Builders of conveyors, fans and farm machines need a two-bolt pillow block bearing: a sealed, greased bearing that carries a shaft parallel to the frame. Two units carry each shaft. The frames are welded and seldom flat, fitters have hand tools only, and the shafts are plain bar that may turn either way or reverse. Dust and splashed water are usual. When the running parts wear out, the user wants to replace them alone, from ordinary trade stock, and keep the part bolted to the frame.

We expect to sell 100,000 a year. We machine, grind, press and heat treat metal. Regular suppliers offer sand and die castings, forgings, mouldings in rubber and plastics, sintered parts, headed wire parts, coatings and catalogue hardware.

| Need | Target or limit |
|---|---|
| Frame pattern | UCP 207: shaft centre 47.6 mm above frame; two slots 17 x 21 mm, 127 mm apart |
| Frame bolts | M14 or 1/2 in, tightened to 80 N·m |
| Shaft | 31.75 mm (1-1/4 in), h7, no machining |
| Overall size | at most 185 mm long, 105 mm high, 55 mm along the shaft |
| Mass | at most 1.8 kg |
| Working life | 15,000 h (L10) at 2.5 kN radial and 1,000 rpm |
| Shock load | 12 kN toward the frame |
| Occasional thrust | 2 kN, either way |
| Top speed | 2,500 rpm |
| Shaft out of line | 2 degrees, any direction |
| Surroundings | -10 to 80 °C, dust, splashes |
| Greasing | in place, with an SAE J534 gun |
| Works cost | at most 7 euros |

## Design

## What the loads ask for

Three cases govern. The 12 kN shock presses the shaft toward the frame. The 2 kN thrust acts 47.6 mm above the frame, so it tips the unit with 2,000 x 0.0476 = 95 N·m. A frame bolt clamps hardest in the 1/2 in size, with about 80 / (0.2 x 0.0127) = 31.5 kN. Tipping about the edge of a 48 mm wide base adds 95 / 0.024 = 4 kN over both bolts, far below their preload.

## A shaft that is never in line

| Choice | Options | Decision |
|---|---|---|
| Taking up 2 degrees | Rigid seat; double-row self-aligning bearing; ball bearing in a spherical seat | Spherical seat. Across a 20 mm ring, 2 degrees is 0.7 mm, against 0.02 mm of bearing play. A second row costs more balls and grinding. |
| Getting the bearing in | Split housing with cap; one piece with loading slots | Loading slots. A cap adds a machined joint and two bolts. |
| Gripping plain bar | Eccentric collar; tapered sleeve and nut; set screws | Set screws. A collar can loosen when the shaft reverses; a sleeve adds two pieces and a taper. |
| Housing metal | Aluminium; grey iron | Iron. An aluminium seat grows about 0.05 mm more than its steel ring between 20 and 80 °C, and loses its grip. The mass limit leaves room for iron. |

The running parts form one insert to the common UC 207-20 sizes: a 72 mm sphere and an inner ring 42.9 mm long. That gives the user replacements from trade stock.

The insert enters edgewise from the rear through two slots 22 mm wide, then swings square. Its ring is 20 mm wide. The slots lie level with the shaft, so they do not cut the seat below, which takes the shock. The seat narrows from 72 mm at its middle to about 69 mm at its edges and wraps the ring. It is matched 0 to 0.02 mm tight, so friction holds the chosen tilt.

## Nine balls and whole shoulders

I use nine 11.11 mm balls on a 53.5 mm circle. With the inner ring pushed aside their centres span about 192 degrees of the crescent, and the last goes in with the outer ring sprung oval. Ten would need 216 degrees and a filling notch, which would break a shoulder that must carry thrust.

The static rating is about 13.8 x 9 x 11.11² = 15.3 kN; I rate it at 15.2 kN. The dynamic rating is about 1.3 x 59.8 x 9^(2/3) x 11.11^1.8 = 25.6 kN. Life at the working load is (25.6 / 2.5)³ x 10⁶ / 60,000 = 17,900 h.

## Holding on to plain bar

Two 5/16-24 cup-point screws, 120 degrees apart, push the shaft against the far side of the bore. At 8 N·m each presses with about 8 / (0.2 x 0.00794) = 5 kN, and the far side answers with another 5 kN. Friction alone gives 0.15 x 15 = 2.3 kN of axial hold; the bite of the cups adds to it. The screws sit in the inner ring's own extension, so no separate collar is needed.

## Iron where the load runs

The housing floor bridges 56 mm between the feet. Taken as a built-in beam under a spread 12 kN, its middle sees 12,000 x 0.056 / 24 = 28 N·m. Even a plain bar 35 mm wide and 7.4 mm thick, which fits inside the floor's section, would see about 88 N/mm², against some 200 N/mm² for the iron.

The feet are hollow, which saves about 45 g and avoids thick lumps of iron. A boss with a 5 mm wall stands round each bolt slot down to the sole. Its 386 mm² carries the preload at 31,500 / 386 = 82 N/mm².

## Dirt out, grease in

A spinning flinger leaves a 0.3 mm radial gap to the outer ring. Behind it a rubber lip runs on the ground inner ring at π x 0.047 x 2,500 / 60 = 6.2 m/s. The lip leans outward: dirt presses it shut and surplus grease lifts it.

Grease passes from the nipple to a groove in the seat, then to a groove round the outer ring and through a 1.5 mm hole. The two grooves still cross when the insert tilts.

## Pieces and how they are made

| Piece | Count | Material | Process and what it asks |
|---|---|---|---|
| Housing | 1 | cast iron | Green sand casting; draft, fillets, stock on sole and seat; then milled, bored, drilled, tapped, painted |
| Outer ring | 1 | 100Cr6 | Forged blank, turned, drilled, through hardened, ground |
| Inner ring | 1 | 100Cr6 | Forged blank, turned, tapped, induction hardened clear of the threads, ground |
| Cage half | 2 | steel DC01 | Pressed into waves, trimmed, pierced; needs generous bends |
| Rivet | 9 | steel C10C | Cold headed; closed in the cage |
| Seal washer | 2 | steel DC01 | Pierced and blanked flat, coated with bonding agent |
| Seal | 2 | rubber NBR | Compression moulded on its washer |
| Flinger | 2 | steel DC01 | Blanked, collar flanged, blackened |

The cost aim favours pressed strip for the cage, washers and flingers, and bolt slots that come cored from the foundry. I buy the balls, set screws, stop pin and grease nipple.

## Order of assembly

1. Put the inner ring in the outer ring, feed in the balls and spread them.
2. Lay on both cage halves and close the rivets.
3. Grease, snap in the seals and press on the flingers.
4. Drive in the stop pin and start the set screws.
5. Load the insert through the slots and lever it square.
6. Screw in the nipple.

## Check against the brief

| Target | Verdict |
|---|---|
| Frame pattern | Met: 47.6 mm; 17 x 21 mm slots at 127 mm |
| Frame bolts | To be tested: 82 N/mm² on the boss by calculation; bending on an uneven frame must be worked out, to say when to shim |
| Shaft | Met: bore 31.75 to 31.768 mm |
| Size | Met: 167 x 93.1 x 49.4 mm; 50.6 mm along the shaft with the insert tilted 3 degrees; limits 185 x 105 x 55 mm |
| Mass | Met: 1.6 kg of 1.8 kg |
| Life | Met by calculation: 17,900 h against 15,000 h |
| 12 kN shock | To be tested: balls rated 15.2 kN; the housing needs a proof load |
| 2 kN thrust | To be tested: 2.3 kN from friction, little margin without the bite |
| 2,500 rpm | To be tested for heat and seal drag |
| 2 degrees out of line | Met: 3 degrees each way |
| Surroundings | To be tested in dust, splash and cold, and at 80 °C |
| Greasing | Access met; surplus relief to be tested |
| Cost | Not costed; the one-piece housing, screw lock and pressed parts serve it, but a costing at 100,000 a year is due before release |
| Replacement from stock | Open: the sizes match, the grip isn't assured |

These weak spots remain; the open ones must be settled before release:

- The seat's grip means the insert must be levered into line, and it could take half or more of the 0.02 mm bearing play. Open: work out the loss and set the play to suit.
- A replacement from stock is not matched to the seat and may sit loose, by 0.013 mm even with our sphere's limits. Open: size the seat for the smallest stock sphere, or ask the buyer if a loose one will do.
- The outer ring can creep until its pin meets a loading slot's wall.
- Grease must be pumped slowly. I estimate that the lip lifts at 0.3 bar and could reach the flinger above 0.6 bar. Open: a gun can push far harder, so the lip needs more room there.
- The slots let M14 bolts stand 120 to 134 mm apart, but below about 124 mm only a small 24 mm washer lies flat.
- The set screws need checking after some hours.
- The turning screws and shaft end rely on the machine's guard. Open: the buyer must confirm one, or we add an end cover.
- Trimming the cage from a wide ring wastes strip.

design.py (build123d, millimetres) builds the pieces and their assembly, and ends with product, the parts list, where each made piece names the folder of its shop programs. Its other words: bodies: what moves as one, the first standing still; joins: how the copies of a body hold; joints: a tree, each at 0 in the pose drawn; holds_by: the pair that keeps a setting, or hand, or load; stops: copies that meet at the end of a range; couples: gears, screws, belts and cables; order: each copy with the way it comes from, and how far; show: about six seconds of the product at work; stands: false if it is held, hung or bolted down; mounted: what a wall, door or bench holds; set: formed after fitting; comes_out: pulls right out; planet: wheels on a carrier; carries: the load of its use; yearly: how many are made in a year; spec: the ratings, loads, sizes and flows of such a product; turn: leaves its place by turning; aside: pushed off its place meanwhile; tolerances: datums, sizes and fits that matter, by piece.

FILE: design.py
"""Two-bolt pillow block UCP207-20: a sealed ball bearing insert that swivels in a cast iron housing."""
from math import radians, tan

from build123d import *


# Housing: it stands on z = 0 with the shaft along y, and its mould parts at y = 0
CENTRE_H = 47.6  # UCP 207
BOLT_SPAN, SLOT_L, SLOT_W = 127, 21, 17  # UCP 207, for M14 or 1/2 in bolts
LENGTH, WIDTH = 167, 48
FOOT_GAP, TOE_H, FOOT_SLOPE, FOOT_CROWN, TOE_R = 56, 14.5, 3, 1.2, 6
PAD_H, PAD_W, PAD_SLOPE, PAD_R, PAD_BLEND = 19, 28.5, 35, 3.5, 1.5
ARCH_R, ARCH_W, ARCH_CROWN, FACE_LEAN, LEG_LEAN = 45.5, 40, 1.6, 4, 3
WEB_R, WEB_W, RELIEF_H = 46, 35, 1.2
MOUTH_R, MOUTH_Y, LIP_R = 37.7, 11, 1.2
EDGE_R, DRAFT = 2, 2
HOLLOW_X, HOLLOW_L, HOLLOW_W, HOLLOW_H = 59.5, 35, 36, 7  # under each foot
BOSS_WALL, RIB_W = 5, 14  # round the bolt slot and across the hollow, down to the sole: they bear the bolt's preload
LOADING_D, LOADING_W = 75, 22  # loading slots in the rear face
SOLE_STOCK, CAST_BORE, CAST_BORE_W = 3, 65, 18.6  # as cast
SEAT_D, SEAT_GRIP = 72, 0.01  # UC 207 sphere, K7, matched to its insert 0 to 0.02 tight
GREASE_Y, GROOVE_W, GROOVE_D = 5.8, 2.65, 74  # grease groove
NIPPLE_LEAN = 45
PORT_TAP_L, PORT_DRILL, PORT_DRILL_L = 7.2, 5.5, 8.6  # the drill breaks into the grease groove

# Insert: its pieces lie about z, with the balls at z = 0 and the set screws toward +z
BORE, BORE_PLUS, INNER_D, LONG_END, SHORT_END = 31.75, 0.018, 47, 25.4, 17.5  # UC 207-20, bore toleranced plus for a 1-1/4 in h7 shaft
BORE_CHAMFER, CHAMFER, RECESS_CHAMFER = 1, 0.4, 0.15
OUTER_D, OUTER_W, OUTER_FACE_D, RECESS_D = SEAT_D - 0.006, 20, 68.4, 63  # UC 207, sphere 0/-0.013
BALLS, BALL_D, PITCH_D, RACE_R, RADIAL_PLAY, SHOULDER_D = 9, 11.11, 53.5, 5.77, 0.02, 60.5  # balls are picked by size for the play
SEAL_Z, SEAL_T, SEAL_GROOVE_D = 7.3, 1.5, 64
GREASE_HOLE, RING_GROOVE_W, RING_GROOVE_D = 1.5, 2, 69.6  # this groove crosses the seat's at any tilt
CAGE_T, CAGE_W, CAGE_BEND, POCKET_PLAY = 1, 5.4, 2, 0.2
RIVET_HOLE, RIVET_HEAD, RIVET_HEAD_H = 1.6, 2.6, 0.9
WASHER_D, WASHER_BORE, WASHER_T = 62, 51, 0.5
RIM_SQUEEZE, RIM_TOP, RIM_LAND, RIM_LEAD = 0.2, 1.3, 0.4, 0.9  # a barb that fills four fifths of its groove
LIP_SQUEEZE, LIP_H, LIP_LAND, LIP_LEAN, WAIST_T = 0.2, 1.2, 0.25, 55, 0.4  # at 0.3 bar it lifts, still 0.6 clear of the flinger
FLINGER_T, FLINGER_BEND, FLINGER_H, FLINGER_GAP = 0.5, 0.5, 3, 0.3
FLINGER_GRIP, FLINGER_TOL = 0.08, 0.04  # the collar grips an h6 land at both limits; a tighter one dishes the disc too near the seal
SCREW_D, SCREW_PITCH, SCREW_L, SCREW_KEY = 7.94, 1.058, 7.94, 3.97  # 5/16-24 UNF
SCREW_Z, SCREW_TOP, SCREW_ANGLES = LONG_END - 6.5, 25.5, (168, 288)
PIN_D, PIN_L, PIN_RIDGES, PIN_HEAD, PIN_HEAD_H = 1.6, 3, 1.7, 2.8, 1  # ISO 8746
PIN_ANGLE, PIN_LEAN, PIN_HOLE_L = 6, 9.5, 3.8
NIPPLE_D, NIPPLE_PITCH, NIPPLE_L = 6.35, 0.907, 6.4  # 1/4-28 taper thread
NIPPLE_AF, NIPPLE_HEX_H, NIPPLE_NECK, NIPPLE_HEAD, NIPPLE_H = 7, 3, 5, 6.5, 9  # head to SAE J534

SEAT_BORE = OUTER_D - SEAT_GRIP
INNER_RACE = PITCH_D / 2 - BALL_D / 2 - RADIAL_PLAY / 4 + RACE_R  # centres of the raceways' arcs
OUTER_RACE = PITCH_D - INNER_RACE
POCKET_R = BALL_D / 2 + POCKET_PLAY
SHAFT = Axis((0, 0, CENTRE_H), (0, -1, 0))
INSERT = Location(SHAFT.position, (90, 0, 0))
BALL_PLACES = PolarLocations(PITCH_D / 2, BALLS, 90).locations
RIVET_PLACES = PolarLocations(PITCH_D / 2, BALLS, 90 + 180 / BALLS).locations
UP, DOWN = (Align.CENTER, Align.CENTER, Align.MIN), (Align.CENTER, Align.CENTER, Align.MAX)


def slope(angle):
    return tan(radians(angle))


def radial(angle, radius, z=0, lean=0):
    """A place on the insert whose z points away from the shaft."""
    return Rot(0, 0, angle) * Pos(0, 0, z) * Rot(0, 90 + lean, 0) * Pos(0, 0, radius)


SCREW_PLACES = [radial(angle, SCREW_TOP, SCREW_Z) for angle in SCREW_ANGLES]
PIN_PLACE = radial(PIN_ANGLE, SEAT_D / 2, lean=PIN_LEAN)
GREASE_PLACE = radial(90 - NIPPLE_LEAN, SEAT_D / 2, GREASE_Y)
NIPPLE_PLACE = INSERT * radial(90 - NIPPLE_LEAN, ARCH_R, GREASE_Y)


def drilled(d, depth):
    """The room that a 118 degree drill leaves under z = 0."""
    with BuildPart() as hole:
        with BuildSketch(Plane.XZ):
            Polygon((0, 0), (0, -depth - d / 2 / slope(59)), (d / 2, -depth), (d / 2, 0), align=None)
        revolve(axis=Axis.Z)
    return hole.part


def arch():
    """The crowned ring and its legs, thickening toward the base."""
    half, step = ARCH_W / 2 + 1, (WIDTH - WEB_W) / 2
    with BuildPart() as recess:  # the web between the feet stands back from the ring
        with BuildSketch(Plane.XY.offset(CENTRE_H)) as section:
            Polygon((WEB_R, WEB_W / 2), (LENGTH / 2, WEB_W / 2), (LENGTH / 2, WIDTH / 2), (WEB_R - step, WIDTH / 2), align=None)
            fillet(section.vertices().sort_by_distance((WEB_R, WEB_W / 2))[0], EDGE_R + 0.2)
        revolve(axis=SHAFT)
        split(bisect_by=Plane.XY.offset(TOE_H), keep=Keep.BOTTOM)
    with BuildPart() as part:
        with BuildSketch(Plane.XY.offset(CENTRE_H).rotated((0, -LEG_LEAN, 0))) as section:
            with BuildLine():
                crown = ThreePointArc((ARCH_R - ARCH_CROWN, -half), (ARCH_R, 0), (ARCH_R - ARCH_CROWN, half))
                Polyline(crown @ 1, (ARCH_R / 3, half), (ARCH_R / 3, -half), crown @ 0)
            make_face()
        revolve(axis=SHAFT, revolution_arc=180 - 2 * LEG_LEAN)
        mirror(extrude(section.sketch, -1.2 * CENTRE_H), Plane.YZ)
        Box(ARCH_R, 2 * half, 2 * CENTRE_H + ARCH_R)
        with BuildSketch(Plane.YZ), Locations((0, -SOLE_STOCK)):
            Trapezoid(ARCH_W, 2 * (CENTRE_H + SOLE_STOCK), 90 - FACE_LEAN, align=(Align.CENTER, Align.MIN))
        extrude(amount=LENGTH / 2, both=True, mode=Mode.INTERSECT)
        front, *_, rear = part.faces().sort_by(Axis.Y)
        fillet([e for e in front.edges() + rear.edges() if e.center().Z > 0], EDGE_R)
        add([recess.part, recess.part.mirror(Plane.XZ)], mode=Mode.SUBTRACT)
        fillet([e for e in part.edges(Select.NEW) if abs(e.center().X) < 1 and e.center().Z > 0], LIP_R)
    return part.part


def foot():
    """The right foot, crowned about the parting plane y = 0 for draft."""
    toe, heel, half = LENGTH / 2, FOOT_GAP / 2, WIDTH / 2
    with BuildPart() as part:
        with BuildSketch(Plane.XY.offset(-SOLE_STOCK)) as plan:
            with BuildLine():
                end = ThreePointArc((toe - FOOT_CROWN, -half), (toe, 0), (toe - FOOT_CROWN, half))
                corner = heel + half * slope(DRAFT)
                Polyline(end @ 1, (corner, half), (heel, 0), (corner, -half), end @ 0)
            make_face()
            fillet(plan.vertices().group_by(Axis.X)[-1], TOE_R)
            fillet(plan.vertices().group_by(Axis.X)[1], EDGE_R + 0.5)
        extrude(amount=2 * TOE_H)
        with BuildSketch(Plane.YZ.offset(toe + 1)):
            with BuildLine():
                top = ThreePointArc((-half - 1, TOE_H - FOOT_CROWN), (0, TOE_H), (half + 1, TOE_H - FOOT_CROWN))
                Polyline(top @ 1, (half + 1, -TOE_H), (-half - 1, -TOE_H), top @ 0)
            make_face()
        extrude(amount=toe, dir=(-1, 0, slope(FOOT_SLOPE)), mode=Mode.INTERSECT)
        fillet(part.faces().sort_by(Axis.Z)[-1].edges(), EDGE_R)
    return part.part


def pad():
    """The raised seat of the right bolt's washer, which runs into the leg."""
    rise = PAD_H - TOE_H + FOOT_CROWN
    with BuildPart() as part:
        with BuildSketch(Plane.XY.offset(PAD_H - rise)):
            SlotCenterToCenter(BOLT_SPAN, PAD_W + 2 * rise * slope(PAD_SLOPE))
        extrude(amount=rise, taper=PAD_SLOPE)
        fillet(part.edges().group_by(Axis.Z)[-1], PAD_R)
        split(bisect_by=Plane.YZ.offset(ARCH_R - EDGE_R))
    return part.part


def hollow(over=0):
    """The cored room under the right foot, which leaves a ribbed boss standing round the bolt slot, and that slot."""
    with BuildPart() as part:
        with BuildSketch(Plane.XY.offset(-SOLE_STOCK)) as plan:
            with Locations((HOLLOW_X, 0)):
                Rectangle(HOLLOW_L, HOLLOW_W)
            with Locations((BOLT_SPAN / 2, 0)):
                SlotOverall(SLOT_L + 2 * BOSS_WALL, SLOT_W + 2 * BOSS_WALL, mode=Mode.SUBTRACT)
                Rectangle(RIB_W, WIDTH, mode=Mode.SUBTRACT)
            fillet(plan.vertices(), EDGE_R + 0.5)
        extrude(amount=SOLE_STOCK + HOLLOW_H)
        fillet(part.edges().group_by(Axis.Z)[-1], EDGE_R)
        with BuildSketch(Plane.XY.offset(-SOLE_STOCK)), Locations((BOLT_SPAN / 2, 0)):
            SlotOverall(SLOT_L, SLOT_W)
        extrude(amount=SOLE_STOCK + PAD_H + over)
    return part.part


def loading_slots():
    """The way by which the insert enters edgewise, from the rear face to the seat's middle."""
    with BuildPart() as part:
        with BuildSketch(Plane(INSERT).reverse()) as outline:
            Circle(LOADING_D / 2)
            Rectangle(2 * ARCH_R, LOADING_W, mode=Mode.INTERSECT)
            fillet(outline.vertices(), EDGE_R + 0.5)
        extrude(amount=WIDTH / 2, taper=-DRAFT)
        fillet(part.edges().group_by(Axis.Y)[0], EDGE_R)
    return part.part


def casting():
    """The housing as the pattern forms it, before cores and machining."""
    ring, right_foot, right_pad, slots = arch(), foot(), pad(), loading_slots()
    heel, half = FOOT_GAP / 2, WIDTH / 2
    with BuildPart() as part:
        add(ring)
        add([right_foot, right_foot.mirror(Plane.YZ)])
        fillet([e for e in part.edges(Select.NEW) if e.center().Z > 0], EDGE_R)
        add([right_pad, right_pad.mirror(Plane.YZ)])
        fillet(part.edges(Select.NEW), PAD_BLEND)
        # bore, and a mouth on each face
        with BuildSketch(Plane.XY.offset(CENTRE_H)) as bore:
            Polygon((0, 0), (CAST_BORE / 2, 0), *[(r + y * slope(DRAFT), y) for r, y in
                    ((CAST_BORE / 2, CAST_BORE_W / 2), (MOUTH_R, MOUTH_Y), (MOUTH_R, half))], (0, half), align=None)
            fillet(bore.vertices().group_by(Axis.Y)[2], EDGE_R)
            mirror(about=Plane.XZ)
        revolve(axis=SHAFT, mode=Mode.SUBTRACT)
        fillet(part.edges(Select.NEW), LIP_R)
        # arched relief under the web
        for y in (0, half):
            with BuildSketch(Plane.XZ.offset(y)):
                with BuildLine():
                    x, z = heel - 1 + y * slope(DRAFT), y * slope(DRAFT)
                    vault = ThreePointArc((-x, z), (0, RELIEF_H + z), (x, z))
                    Polyline(vault @ 1, (x, -TOE_H), (-x, -TOE_H), vault @ 0)
                make_face()
        mirror(loft(ruled=True, mode=Mode.SUBTRACT), Plane.XZ, mode=Mode.SUBTRACT)
        add(slots, mode=Mode.SUBTRACT)
    return part.part


def make_housing():
    blank, room, port = casting(), hollow(), drilled(PORT_DRILL, PORT_DRILL_L)
    with BuildPart() as housing:
        add(blank)
        add([room, room.mirror(Plane.YZ)], mode=Mode.SUBTRACT)
        split(bisect_by=Plane.XY)
        with Locations(INSERT):
            Sphere(SEAT_BORE / 2, mode=Mode.SUBTRACT)
            with Locations((0, 0, GREASE_Y)):
                Cylinder(GROOVE_D / 2, GROOVE_W, mode=Mode.SUBTRACT)
        with Locations(NIPPLE_PLACE):
            add(port, mode=Mode.SUBTRACT)
            Hole(NIPPLE_D / 2, PORT_TAP_L)
    return housing.part


def make_outer_ring():
    face, pin_hole = OUTER_W / 2, drilled(PIN_D, PIN_HOLE_L)
    with BuildPart() as ring:
        with BuildSketch(Plane.XZ):
            Polygon((SHOULDER_D / 2, 0), (OUTER_FACE_D / 2 + face, 0), (OUTER_FACE_D / 2, face),
                    (RECESS_D / 2 + RECESS_CHAMFER, face), (RECESS_D / 2, face - RECESS_CHAMFER), (RECESS_D / 2, SEAL_Z + SEAL_T),
                    (SEAL_GROOVE_D / 2, SEAL_Z + SEAL_T), (SEAL_GROOVE_D / 2, SEAL_Z), (SHOULDER_D / 2, SEAL_Z), align=None)
            mirror(about=Plane.XZ)
            Circle(OUTER_D / 2, mode=Mode.INTERSECT)
            with Locations((OUTER_RACE, 0)):
                Circle(RACE_R, mode=Mode.SUBTRACT)
            with Locations((SEAT_D / 2, GREASE_Y)):
                Rectangle(SEAT_D - RING_GROOVE_D, RING_GROOVE_W, mode=Mode.SUBTRACT)
        revolve(axis=Axis.Z)
        with Locations(GREASE_PLACE):
            Hole(GREASE_HOLE / 2, (SEAT_D - PITCH_D) / 2)
        with Locations(PIN_PLACE):
            add(pin_hole, mode=Mode.SUBTRACT)
    return ring.part


def make_inner_ring():
    with BuildPart() as ring:
        with BuildSketch(Plane.XZ) as section:
            with Locations((BORE / 2, -SHORT_END)):
                Rectangle((INNER_D - BORE) / 2, SHORT_END + LONG_END, align=Align.MIN)
            chamfer(section.vertices().group_by(Axis.X)[0], BORE_CHAMFER)
            chamfer(section.vertices().group_by(Axis.X)[-1], CHAMFER)
            with Locations((INNER_RACE, 0)):
                Circle(RACE_R, mode=Mode.SUBTRACT)
        revolve(axis=Axis.Z)
        with Locations(*SCREW_PLACES):
            Hole(SCREW_D / 2, SCREW_TOP / 2)
    return ring.part


def waves(lift, width):
    """A ring whose top lies lift above the ball side of a cage half: flats, and a dome over each ball."""
    with BuildPart() as dome:
        with BuildSketch(Plane.XZ) as section:
            Circle(POCKET_R + lift)
            with Locations((0, lift)):
                Rectangle(3.1 * POCKET_R, 2 * POCKET_R, align=(Align.CENTER, Align.MAX))
            split(bisect_by=Plane.YZ)
            fillet(section.vertices().sort_by_distance((POCKET_R + lift, lift))[0], CAGE_BEND + CAGE_T - lift)
        revolve(axis=Axis.Z)
    with BuildPart() as ring:
        with Locations((0, 0, lift)):
            Cylinder(PITCH_D, 2 * POCKET_R, align=DOWN)
        with Locations(*BALL_PLACES):
            add(dome.part)
        Cylinder((PITCH_D + width) / 2, 3 * BALL_D, mode=Mode.INTERSECT)
        Hole((PITCH_D - width) / 2)
    return ring.part


def make_cage_half():
    outside, inside = waves(CAGE_T, CAGE_W), waves(0, 4 * CAGE_W)
    with BuildPart() as cage:
        add(outside)
        add(inside, mode=Mode.SUBTRACT)
        with Locations(*RIVET_PLACES):
            Hole(RIVET_HOLE / 2)
    return cage.part


def make_seal_washer():
    with BuildPart() as washer:
        Cylinder(WASHER_D / 2, WASHER_T, align=UP)
        Hole(WASHER_BORE / 2)
    return washer.part


def make_seal():
    """Drawn free: the groove squeezes the rim, and the inner ring bends the lip outward at its waist. Half the washer's bore stays bare, to centre it in the mould."""
    rim, bore, lip = SEAL_GROOVE_D / 2 + RIM_SQUEEZE, WASHER_BORE / 2, INNER_D / 2 - LIP_SQUEEZE
    heel = lip + (LIP_H - LIP_LAND) / slope(LIP_LEAN)
    with BuildPart() as seal:
        with BuildSketch(Plane.XZ) as section:
            Polygon((lip, LIP_H), (lip, LIP_H - LIP_LAND), (heel, 0), (bore - CHAMFER, 0),
                    (bore, WASHER_T / 2), (bore, WASHER_T), (WASHER_D / 2, WASHER_T), (WASHER_D / 2, 0),
                    (rim - RIM_LEAD, 0), (rim, RIM_TOP - RIM_LAND), (rim, RIM_TOP), (RECESS_D / 2, SEAL_T),
                    (bore, SEAL_T), ((heel + bore) / 2, WAIST_T), (heel, LIP_H), align=None)
            fillet(section.vertices().filter_by_position(Axis.Y, WAIST_T, WAIST_T), CHAMFER)
        revolve(axis=Axis.Z)
    return seal.part


def make_flinger():
    bore, rim = (INNER_D - FLINGER_GRIP) / 2, RECESS_D / 2 - FLINGER_GAP
    with BuildPart() as flinger:
        with BuildSketch(Plane.XZ) as section:
            Polygon((bore, 0), (rim, 0), (rim, FLINGER_T), (bore + FLINGER_T, FLINGER_T),
                    (bore + FLINGER_T, FLINGER_H), (bore, FLINGER_H), align=None)
            fillet(section.vertices().sort_by_distance((bore + FLINGER_T, FLINGER_T))[0], FLINGER_BEND)
            fillet(section.vertices().sort_by_distance((bore, 0))[0], FLINGER_BEND + FLINGER_T)
        revolve(axis=Axis.Z)
    return flinger.part


def make_ball():
    with BuildPart() as ball:
        Sphere(BALL_D / 2)
    return ball.part


def round_headed(d, length, head, head_h):
    with BuildPart() as pin:
        with BuildSketch(Plane.XZ):
            with BuildLine():
                dome = TangentArc((0, head_h), (head / 2, 0), tangent=(1, 0))
                Polyline(dome @ 1, (d / 2, 0), (d / 2, -length), (0, -length), dome @ 0)
            make_face()
        revolve(axis=Axis.Z)
    return pin.part


def make_rivet():
    """As set: its shank has swollen to fill the holes, and its tail has become the second head."""
    half = round_headed(RIVET_HOLE, CAGE_T, RIVET_HEAD, RIVET_HEAD_H)
    with BuildPart() as rivet:
        add(half)
        mirror(about=Plane.XY.offset(-CAGE_T))
    return rivet.part


def make_stop_pin():
    return round_headed(PIN_RIDGES, PIN_L, PIN_HEAD, PIN_HEAD_H)  # round over its ridges


def make_set_screw():
    with BuildPart() as screw:
        Cylinder(SCREW_D / 2, SCREW_L, align=DOWN)
        chamfer(screw.edges().sort_by(Axis.Z)[-1], SCREW_PITCH / 2)
        chamfer(screw.edges().sort_by(Axis.Z)[0], SCREW_D / 5)
        with BuildSketch():
            RegularPolygon(SCREW_KEY / 2, 6, major_radius=False)
        extrude(amount=-SCREW_L / 2, mode=Mode.SUBTRACT)
        with Locations((0, 0, -SCREW_L)):
            Cone(SCREW_D / 4, 0, SCREW_D / 7, align=UP, mode=Mode.SUBTRACT)  # cup point, without the knurl that locks it on the shaft
    return screw.part


def make_grease_nipple():
    neck, head, foot_z = NIPPLE_NECK / 2, NIPPLE_HEAD / 2, NIPPLE_HEX_H
    with BuildPart() as nipple:
        Cylinder(NIPPLE_AF / 2 + 1, NIPPLE_HEX_H, align=UP)
        chamfer(nipple.edges().filter_by(GeomType.CIRCLE), 1.1)
        with BuildSketch():
            RegularPolygon(NIPPLE_AF / 2, 6, major_radius=False)
        extrude(amount=NIPPLE_HEX_H, mode=Mode.INTERSECT)
        Cylinder(NIPPLE_D / 2, NIPPLE_L, align=DOWN)  # without the taper that seals and locks it
        chamfer(nipple.edges().sort_by(Axis.Z)[0], NIPPLE_PITCH / 2)
        with BuildSketch(Plane.XZ):
            with BuildLine():
                bead = ThreePointArc((neck, foot_z + 2), (head, foot_z + 3.6), (head / 2, NIPPLE_H))
                Polyline(bead @ 1, (0, NIPPLE_H), (0, foot_z), (head, foot_z), bead @ 0)
            make_face()
        revolve(axis=Axis.Z)
        Hole(1)
        with Locations((0, 0, NIPPLE_H - 1.2)):
            Sphere(1.2)  # its check ball, fixed and without its spring
    return nipple.part


if __name__ == "__main__":
    ball, cage_half, rivet, set_screw = make_ball(), make_cage_half(), make_rivet(), make_set_screw()
    seal_washer, seal, flinger = make_seal_washer(), make_seal(), make_flinger()
    sides = [INSERT, INSERT * Rot(0, 180, 0)]
    assembly = Compound(children=[
        Location() * make_housing(),  # Housing-1
        INSERT * make_outer_ring(),  # Outer ring-1
        INSERT * make_inner_ring(),  # Inner ring-1
        *[INSERT * place * ball for place in BALL_PLACES],  # Ball
        *[side * cage_half for side in sides],  # Cage half
        *[INSERT * place * Pos(0, 0, CAGE_T) * rivet for place in RIVET_PLACES],  # Rivet
        *[side * Pos(0, 0, SEAL_Z) * seal_washer for side in sides],  # Seal washer
        *[side * Pos(0, 0, SEAL_Z) * seal for side in sides],  # Seal
        *[side * Pos(0, 0, OUTER_W / 2 - FLINGER_T) * flinger for side in sides],  # Flinger
        *[INSERT * place * set_screw for place in SCREW_PLACES],  # Set screw
        INSERT * PIN_PLACE * make_stop_pin(),  # Stop pin-1
        NIPPLE_PLACE * make_grease_nipple(),  # Grease nipple-1
    ])


def way(place):
    return list(Plane(place).z_dir)


def copies(name, count):
    return [f"{name}-{k + 1}" for k in range(count)]


CENTRE, FRONT, REAR = [0, 0, CENTRE_H], [0, -1, 0], [0, 1, 0]
SWIVEL = 3
CREEP = [side * 16 - PIN_ANGLE for side in (-1, 1)]  # the outer ring can creep round until its pin meets the wall of a loading slot
LOCK_TURN = round(360 * (SCREW_TOP - SCREW_L - BORE / 2 + 0.3) / SCREW_PITCH)  # the user's shaft ends this travel, once the cup has bitten it
CAGE_RATIO = (1 - BALL_D / PITCH_D) / 2
BALL_RATIO = (CAGE_RATIO - 1) * (PITCH_D - BALL_D) / BALL_D
BALL_TURNS = {f"Ball-{k + 1}": 180 - (180 + k * 360 / BALLS) % 360 for k in range(BALLS)}  # to the filling gap at the top
BALL_DROP = (PITCH_D + BALL_D - SHOULDER_D) / 2 + 0.25  # a ball passes under the outer ring's shoulder
RING_ASIDE = 5  # while the inner ring is pushed this far off centre

product = {
    "name": "Two-bolt pillow block bearing UCP207-20",
    "yearly": 100000,
    "pieces": {
        "Housing": {"folder": "housing", "material": "cast iron", "finish": "#404247 paint"},
        "Outer ring": {"folder": "outer_ring", "material": "bearing steel 100Cr6", "finish": "bright steel"},
        "Inner ring": {"folder": "inner_ring", "material": "bearing steel 100Cr6", "finish": "bright steel"},
        "Cage half": {"folder": "cage_half", "material": "steel DC01", "finish": "bright steel"},
        "Rivet": {"folder": "rivet", "material": "cold-heading steel C10C", "finish": "bright steel", "set": True},
        "Seal washer": {"folder": "seal_washer", "material": "steel DC01", "finish": "bright steel"},
        "Seal": {"folder": "seal", "material": "rubber NBR", "finish": "black rubber"},
        "Flinger": {"folder": "flinger", "material": "steel DC01", "finish": "blackened steel"},
        "Ball": {"bought": f"BALL {BALL_D}", "material": "bearing steel 100Cr6"},
        "Set screw": {"bought": "socket set screw 5/16-24 UNF x 5/16, knurled cup point, hardened, ASME B18.3", "material": "alloy steel 42CrMo4",
                      "finish": "blackened steel", "grams": 2.2,
                      "threads": [{"male": True, "d": SCREW_D, "pitch": SCREW_PITCH, "from": [0, 0, 0], "to": [0, 0, -SCREW_L]}]},
        "Stop pin": {"bought": f"grooved pin {PIN_D} x {PIN_L}, round head, steel, ISO 8746", "material": "mild steel", "finish": "zinc steel", "grams": 0.08},
        "Grease nipple": {"bought": "grease nipple 1/4-28 taper, SAE J534, straight", "material": "brass", "finish": "brass", "grams": 3,
                          "threads": [{"male": True, "d": NIPPLE_D, "pitch": NIPPLE_PITCH, "from": [0, 0, 0], "to": [0, 0, -NIPPLE_L]}]},
    },
    "bodies": {
        "housing": ["Housing-1", "Grease nipple-1"],
        "outer ring": ["Outer ring-1", "Stop pin-1", *copies("Seal", 2), *copies("Seal washer", 2)],
        "inner ring": ["Inner ring-1", *copies("Flinger", 2)],
        "cage": [*copies("Cage half", 2), *copies("Rivet", BALLS)],
        **{name: [name] for name in BALL_TURNS},
        "screw 1": ["Set screw-1"],
        "screw 2": ["Set screw-2"],
    },
    "joins": [
        ["Stop pin-1", "Outer ring-1", "press"],
        *[[name, "Cage half-2", "stake"] for name in copies("Rivet", BALLS)],
        *[[f"Seal-{k}", f"Seal washer-{k}", "overmould"] for k in (1, 2)],
        *[[f"Seal-{k}", "Outer ring-1", "snap"] for k in (1, 2)],
        *[[f"Flinger-{k}", "Inner ring-1", "press"] for k in (1, 2)],
    ],
    "tolerances": {"Flinger": {"features": [{"at": [(INNER_D - FLINGER_GRIP) / 2, 0, FLINGER_H - FLINGER_T], "size": [-FLINGER_TOL, FLINGER_TOL]}]}},
    "joints": [
        # The swivel is 3 degrees each way; it is a rating with no stop, and the seat's grip holds it
        {"name": "align", "type": "ball", "on": "housing", "moves": "outer ring", "at": CENTRE, "axis": FRONT,
         "range": {"tilt": [-SWIVEL, SWIVEL], "lean": [-SWIVEL, SWIVEL], "turn": CREEP}, "holds_by": ["Outer ring-1", "Housing-1"]},
        {"name": "shaft", "type": "hinge", "on": "outer ring", "moves": "inner ring", "at": CENTRE, "axis": FRONT},
        {"name": "orbit", "type": "hinge", "on": "outer ring", "moves": "cage", "at": CENTRE, "axis": FRONT},
        *[{"name": f"roll {k}", "type": "hinge", "on": "cage", "moves": f"Ball-{k}", "at": list((INSERT * place).position), "axis": FRONT}
          for k, place in enumerate(BALL_PLACES, 1)],
        *[{"name": f"lock {k}", "type": "screw", "on": "inner ring", "moves": f"screw {k}", "at": list((INSERT * place).position),
           "axis": way(INSERT * place), "pitch": SCREW_PITCH, "range": [-LOCK_TURN, 6 * 360], "comes_out": True} for k, place in enumerate(SCREW_PLACES, 1)],
    ],
    "stops": [{"joint": "align.turn", "at": at, "between": ["Stop pin-1", "Housing-1"]} for at in CREEP],
    "couples": [
        {"follows": "orbit", "drive": "shaft", "ratio": CAGE_RATIO, "between": ["Ball-1", "Outer ring-1"], "friction": True, "planet": True},
        *[{"follows": f"roll {k}", "drive": "shaft", "ratio": BALL_RATIO, "between": [f"Ball-{k}", "Inner ring-1"], "friction": True, "planet": True}
          for k in range(1, BALLS + 1)],
    ],
    "order": [
        {"put": ["Housing-1"]},
        {"group": "insert", "steps": [
            {"put": ["Outer ring-1"]},
            {"put": ["Inner ring-1"], "from": FRONT, "travel": 35},
            # All balls are bunched in the crescent, the last with the outer ring sprung oval, then spread; here one by one
            *[{"put": [name], "turn": {"at": CENTRE, "axis": FRONT, "angle": angle}, "path": [[0, 0, -BALL_DROP], [0, 30, 0]],
               "aside": {"Inner ring-1": [0, 0, -RING_ASIDE]}}
              for name, angle in sorted(BALL_TURNS.items(), key=lambda item: -abs(item[1]))],
            {"put": ["Cage half-1"], "from": FRONT, "travel": 35},
            {"put": ["Cage half-2"], "from": REAR, "travel": 35},
            {"put": copies("Rivet", BALLS), "from": FRONT, "travel": 35},  # one stroke closes all their tails
            # The grease that goes in before the seals is not drawn
            *[step for k, side in ((1, FRONT), (2, REAR)) for step in (
                # The rubber is moulded onto its washer, not put on
                {"group": f"seal {k}", "steps": [{"put": [f"Seal washer-{k}"]}, {"put": [f"Seal-{k}"], "from": side, "travel": 5}]},
                {"put": [f"@seal {k}"], "from": side, "travel": 25},
                {"put": [f"Flinger-{k}"], "from": side, "travel": 25})],  # flush with the outer ring, by a sleeve that bottoms on the inner ring's end
            {"put": ["Stop pin-1"], "from": way(INSERT * PIN_PLACE), "travel": 8},
            *[{"put": [f"Set screw-{k}"], "from": way(INSERT * place), "travel": 20} for k, place in enumerate(SCREW_PLACES, 1)],
        ]},
        {"put": ["@insert"], "turn": {"at": CENTRE, "axis": [1, 0, 0], "angle": -90}, "from": REAR, "travel": 65},
        {"put": ["Grease nipple-1"], "from": way(NIPPLE_PLACE), "travel": 12},
    ],
    "show": [
        {"move": {"align.tilt": SWIVEL}, "seconds": 0.6},
        {"move": {"align.tilt": -SWIVEL}, "seconds": 0.8},
        {"move": {"align.tilt": 0}, "seconds": 0.6},
        {"move": {"lock 1": -LOCK_TURN, "lock 2": -LOCK_TURN}, "seconds": 1},
        {"move": {"shaft": 720}, "seconds": 3.5, "steady": True},
    ],
    "stands": False,
    "mounted": ["Housing-1"],
    "carries": [{"on": ["Inner ring-1"], "newtons": 15200}],  # static load rating
    "spec": {
        "size": [LENGTH, LONG_END + WIDTH / 2, 93], "grams": 1600,
        "mates": [["Housing-1", "UCP 207"], ["Inner ring-1", "plain bore for a 1-1/4 in shaft"]],
        "loads": [{"on": "Inner ring-1", "newtons": 3000, "way": REAR, "at": CENTRE}],
        "flows": [{"of": "grease", "bar": 0.3, "bore": GREASE_HOLE, "in": list((NIPPLE_PLACE * Pos(0, 0, -PORT_TAP_L)).position),
                   "out": list((INSERT * RIVET_PLACES[-1] * Pos(0, 0, GREASE_Y)).position)}],  # the lips lift and let surplus grease out
    },
}
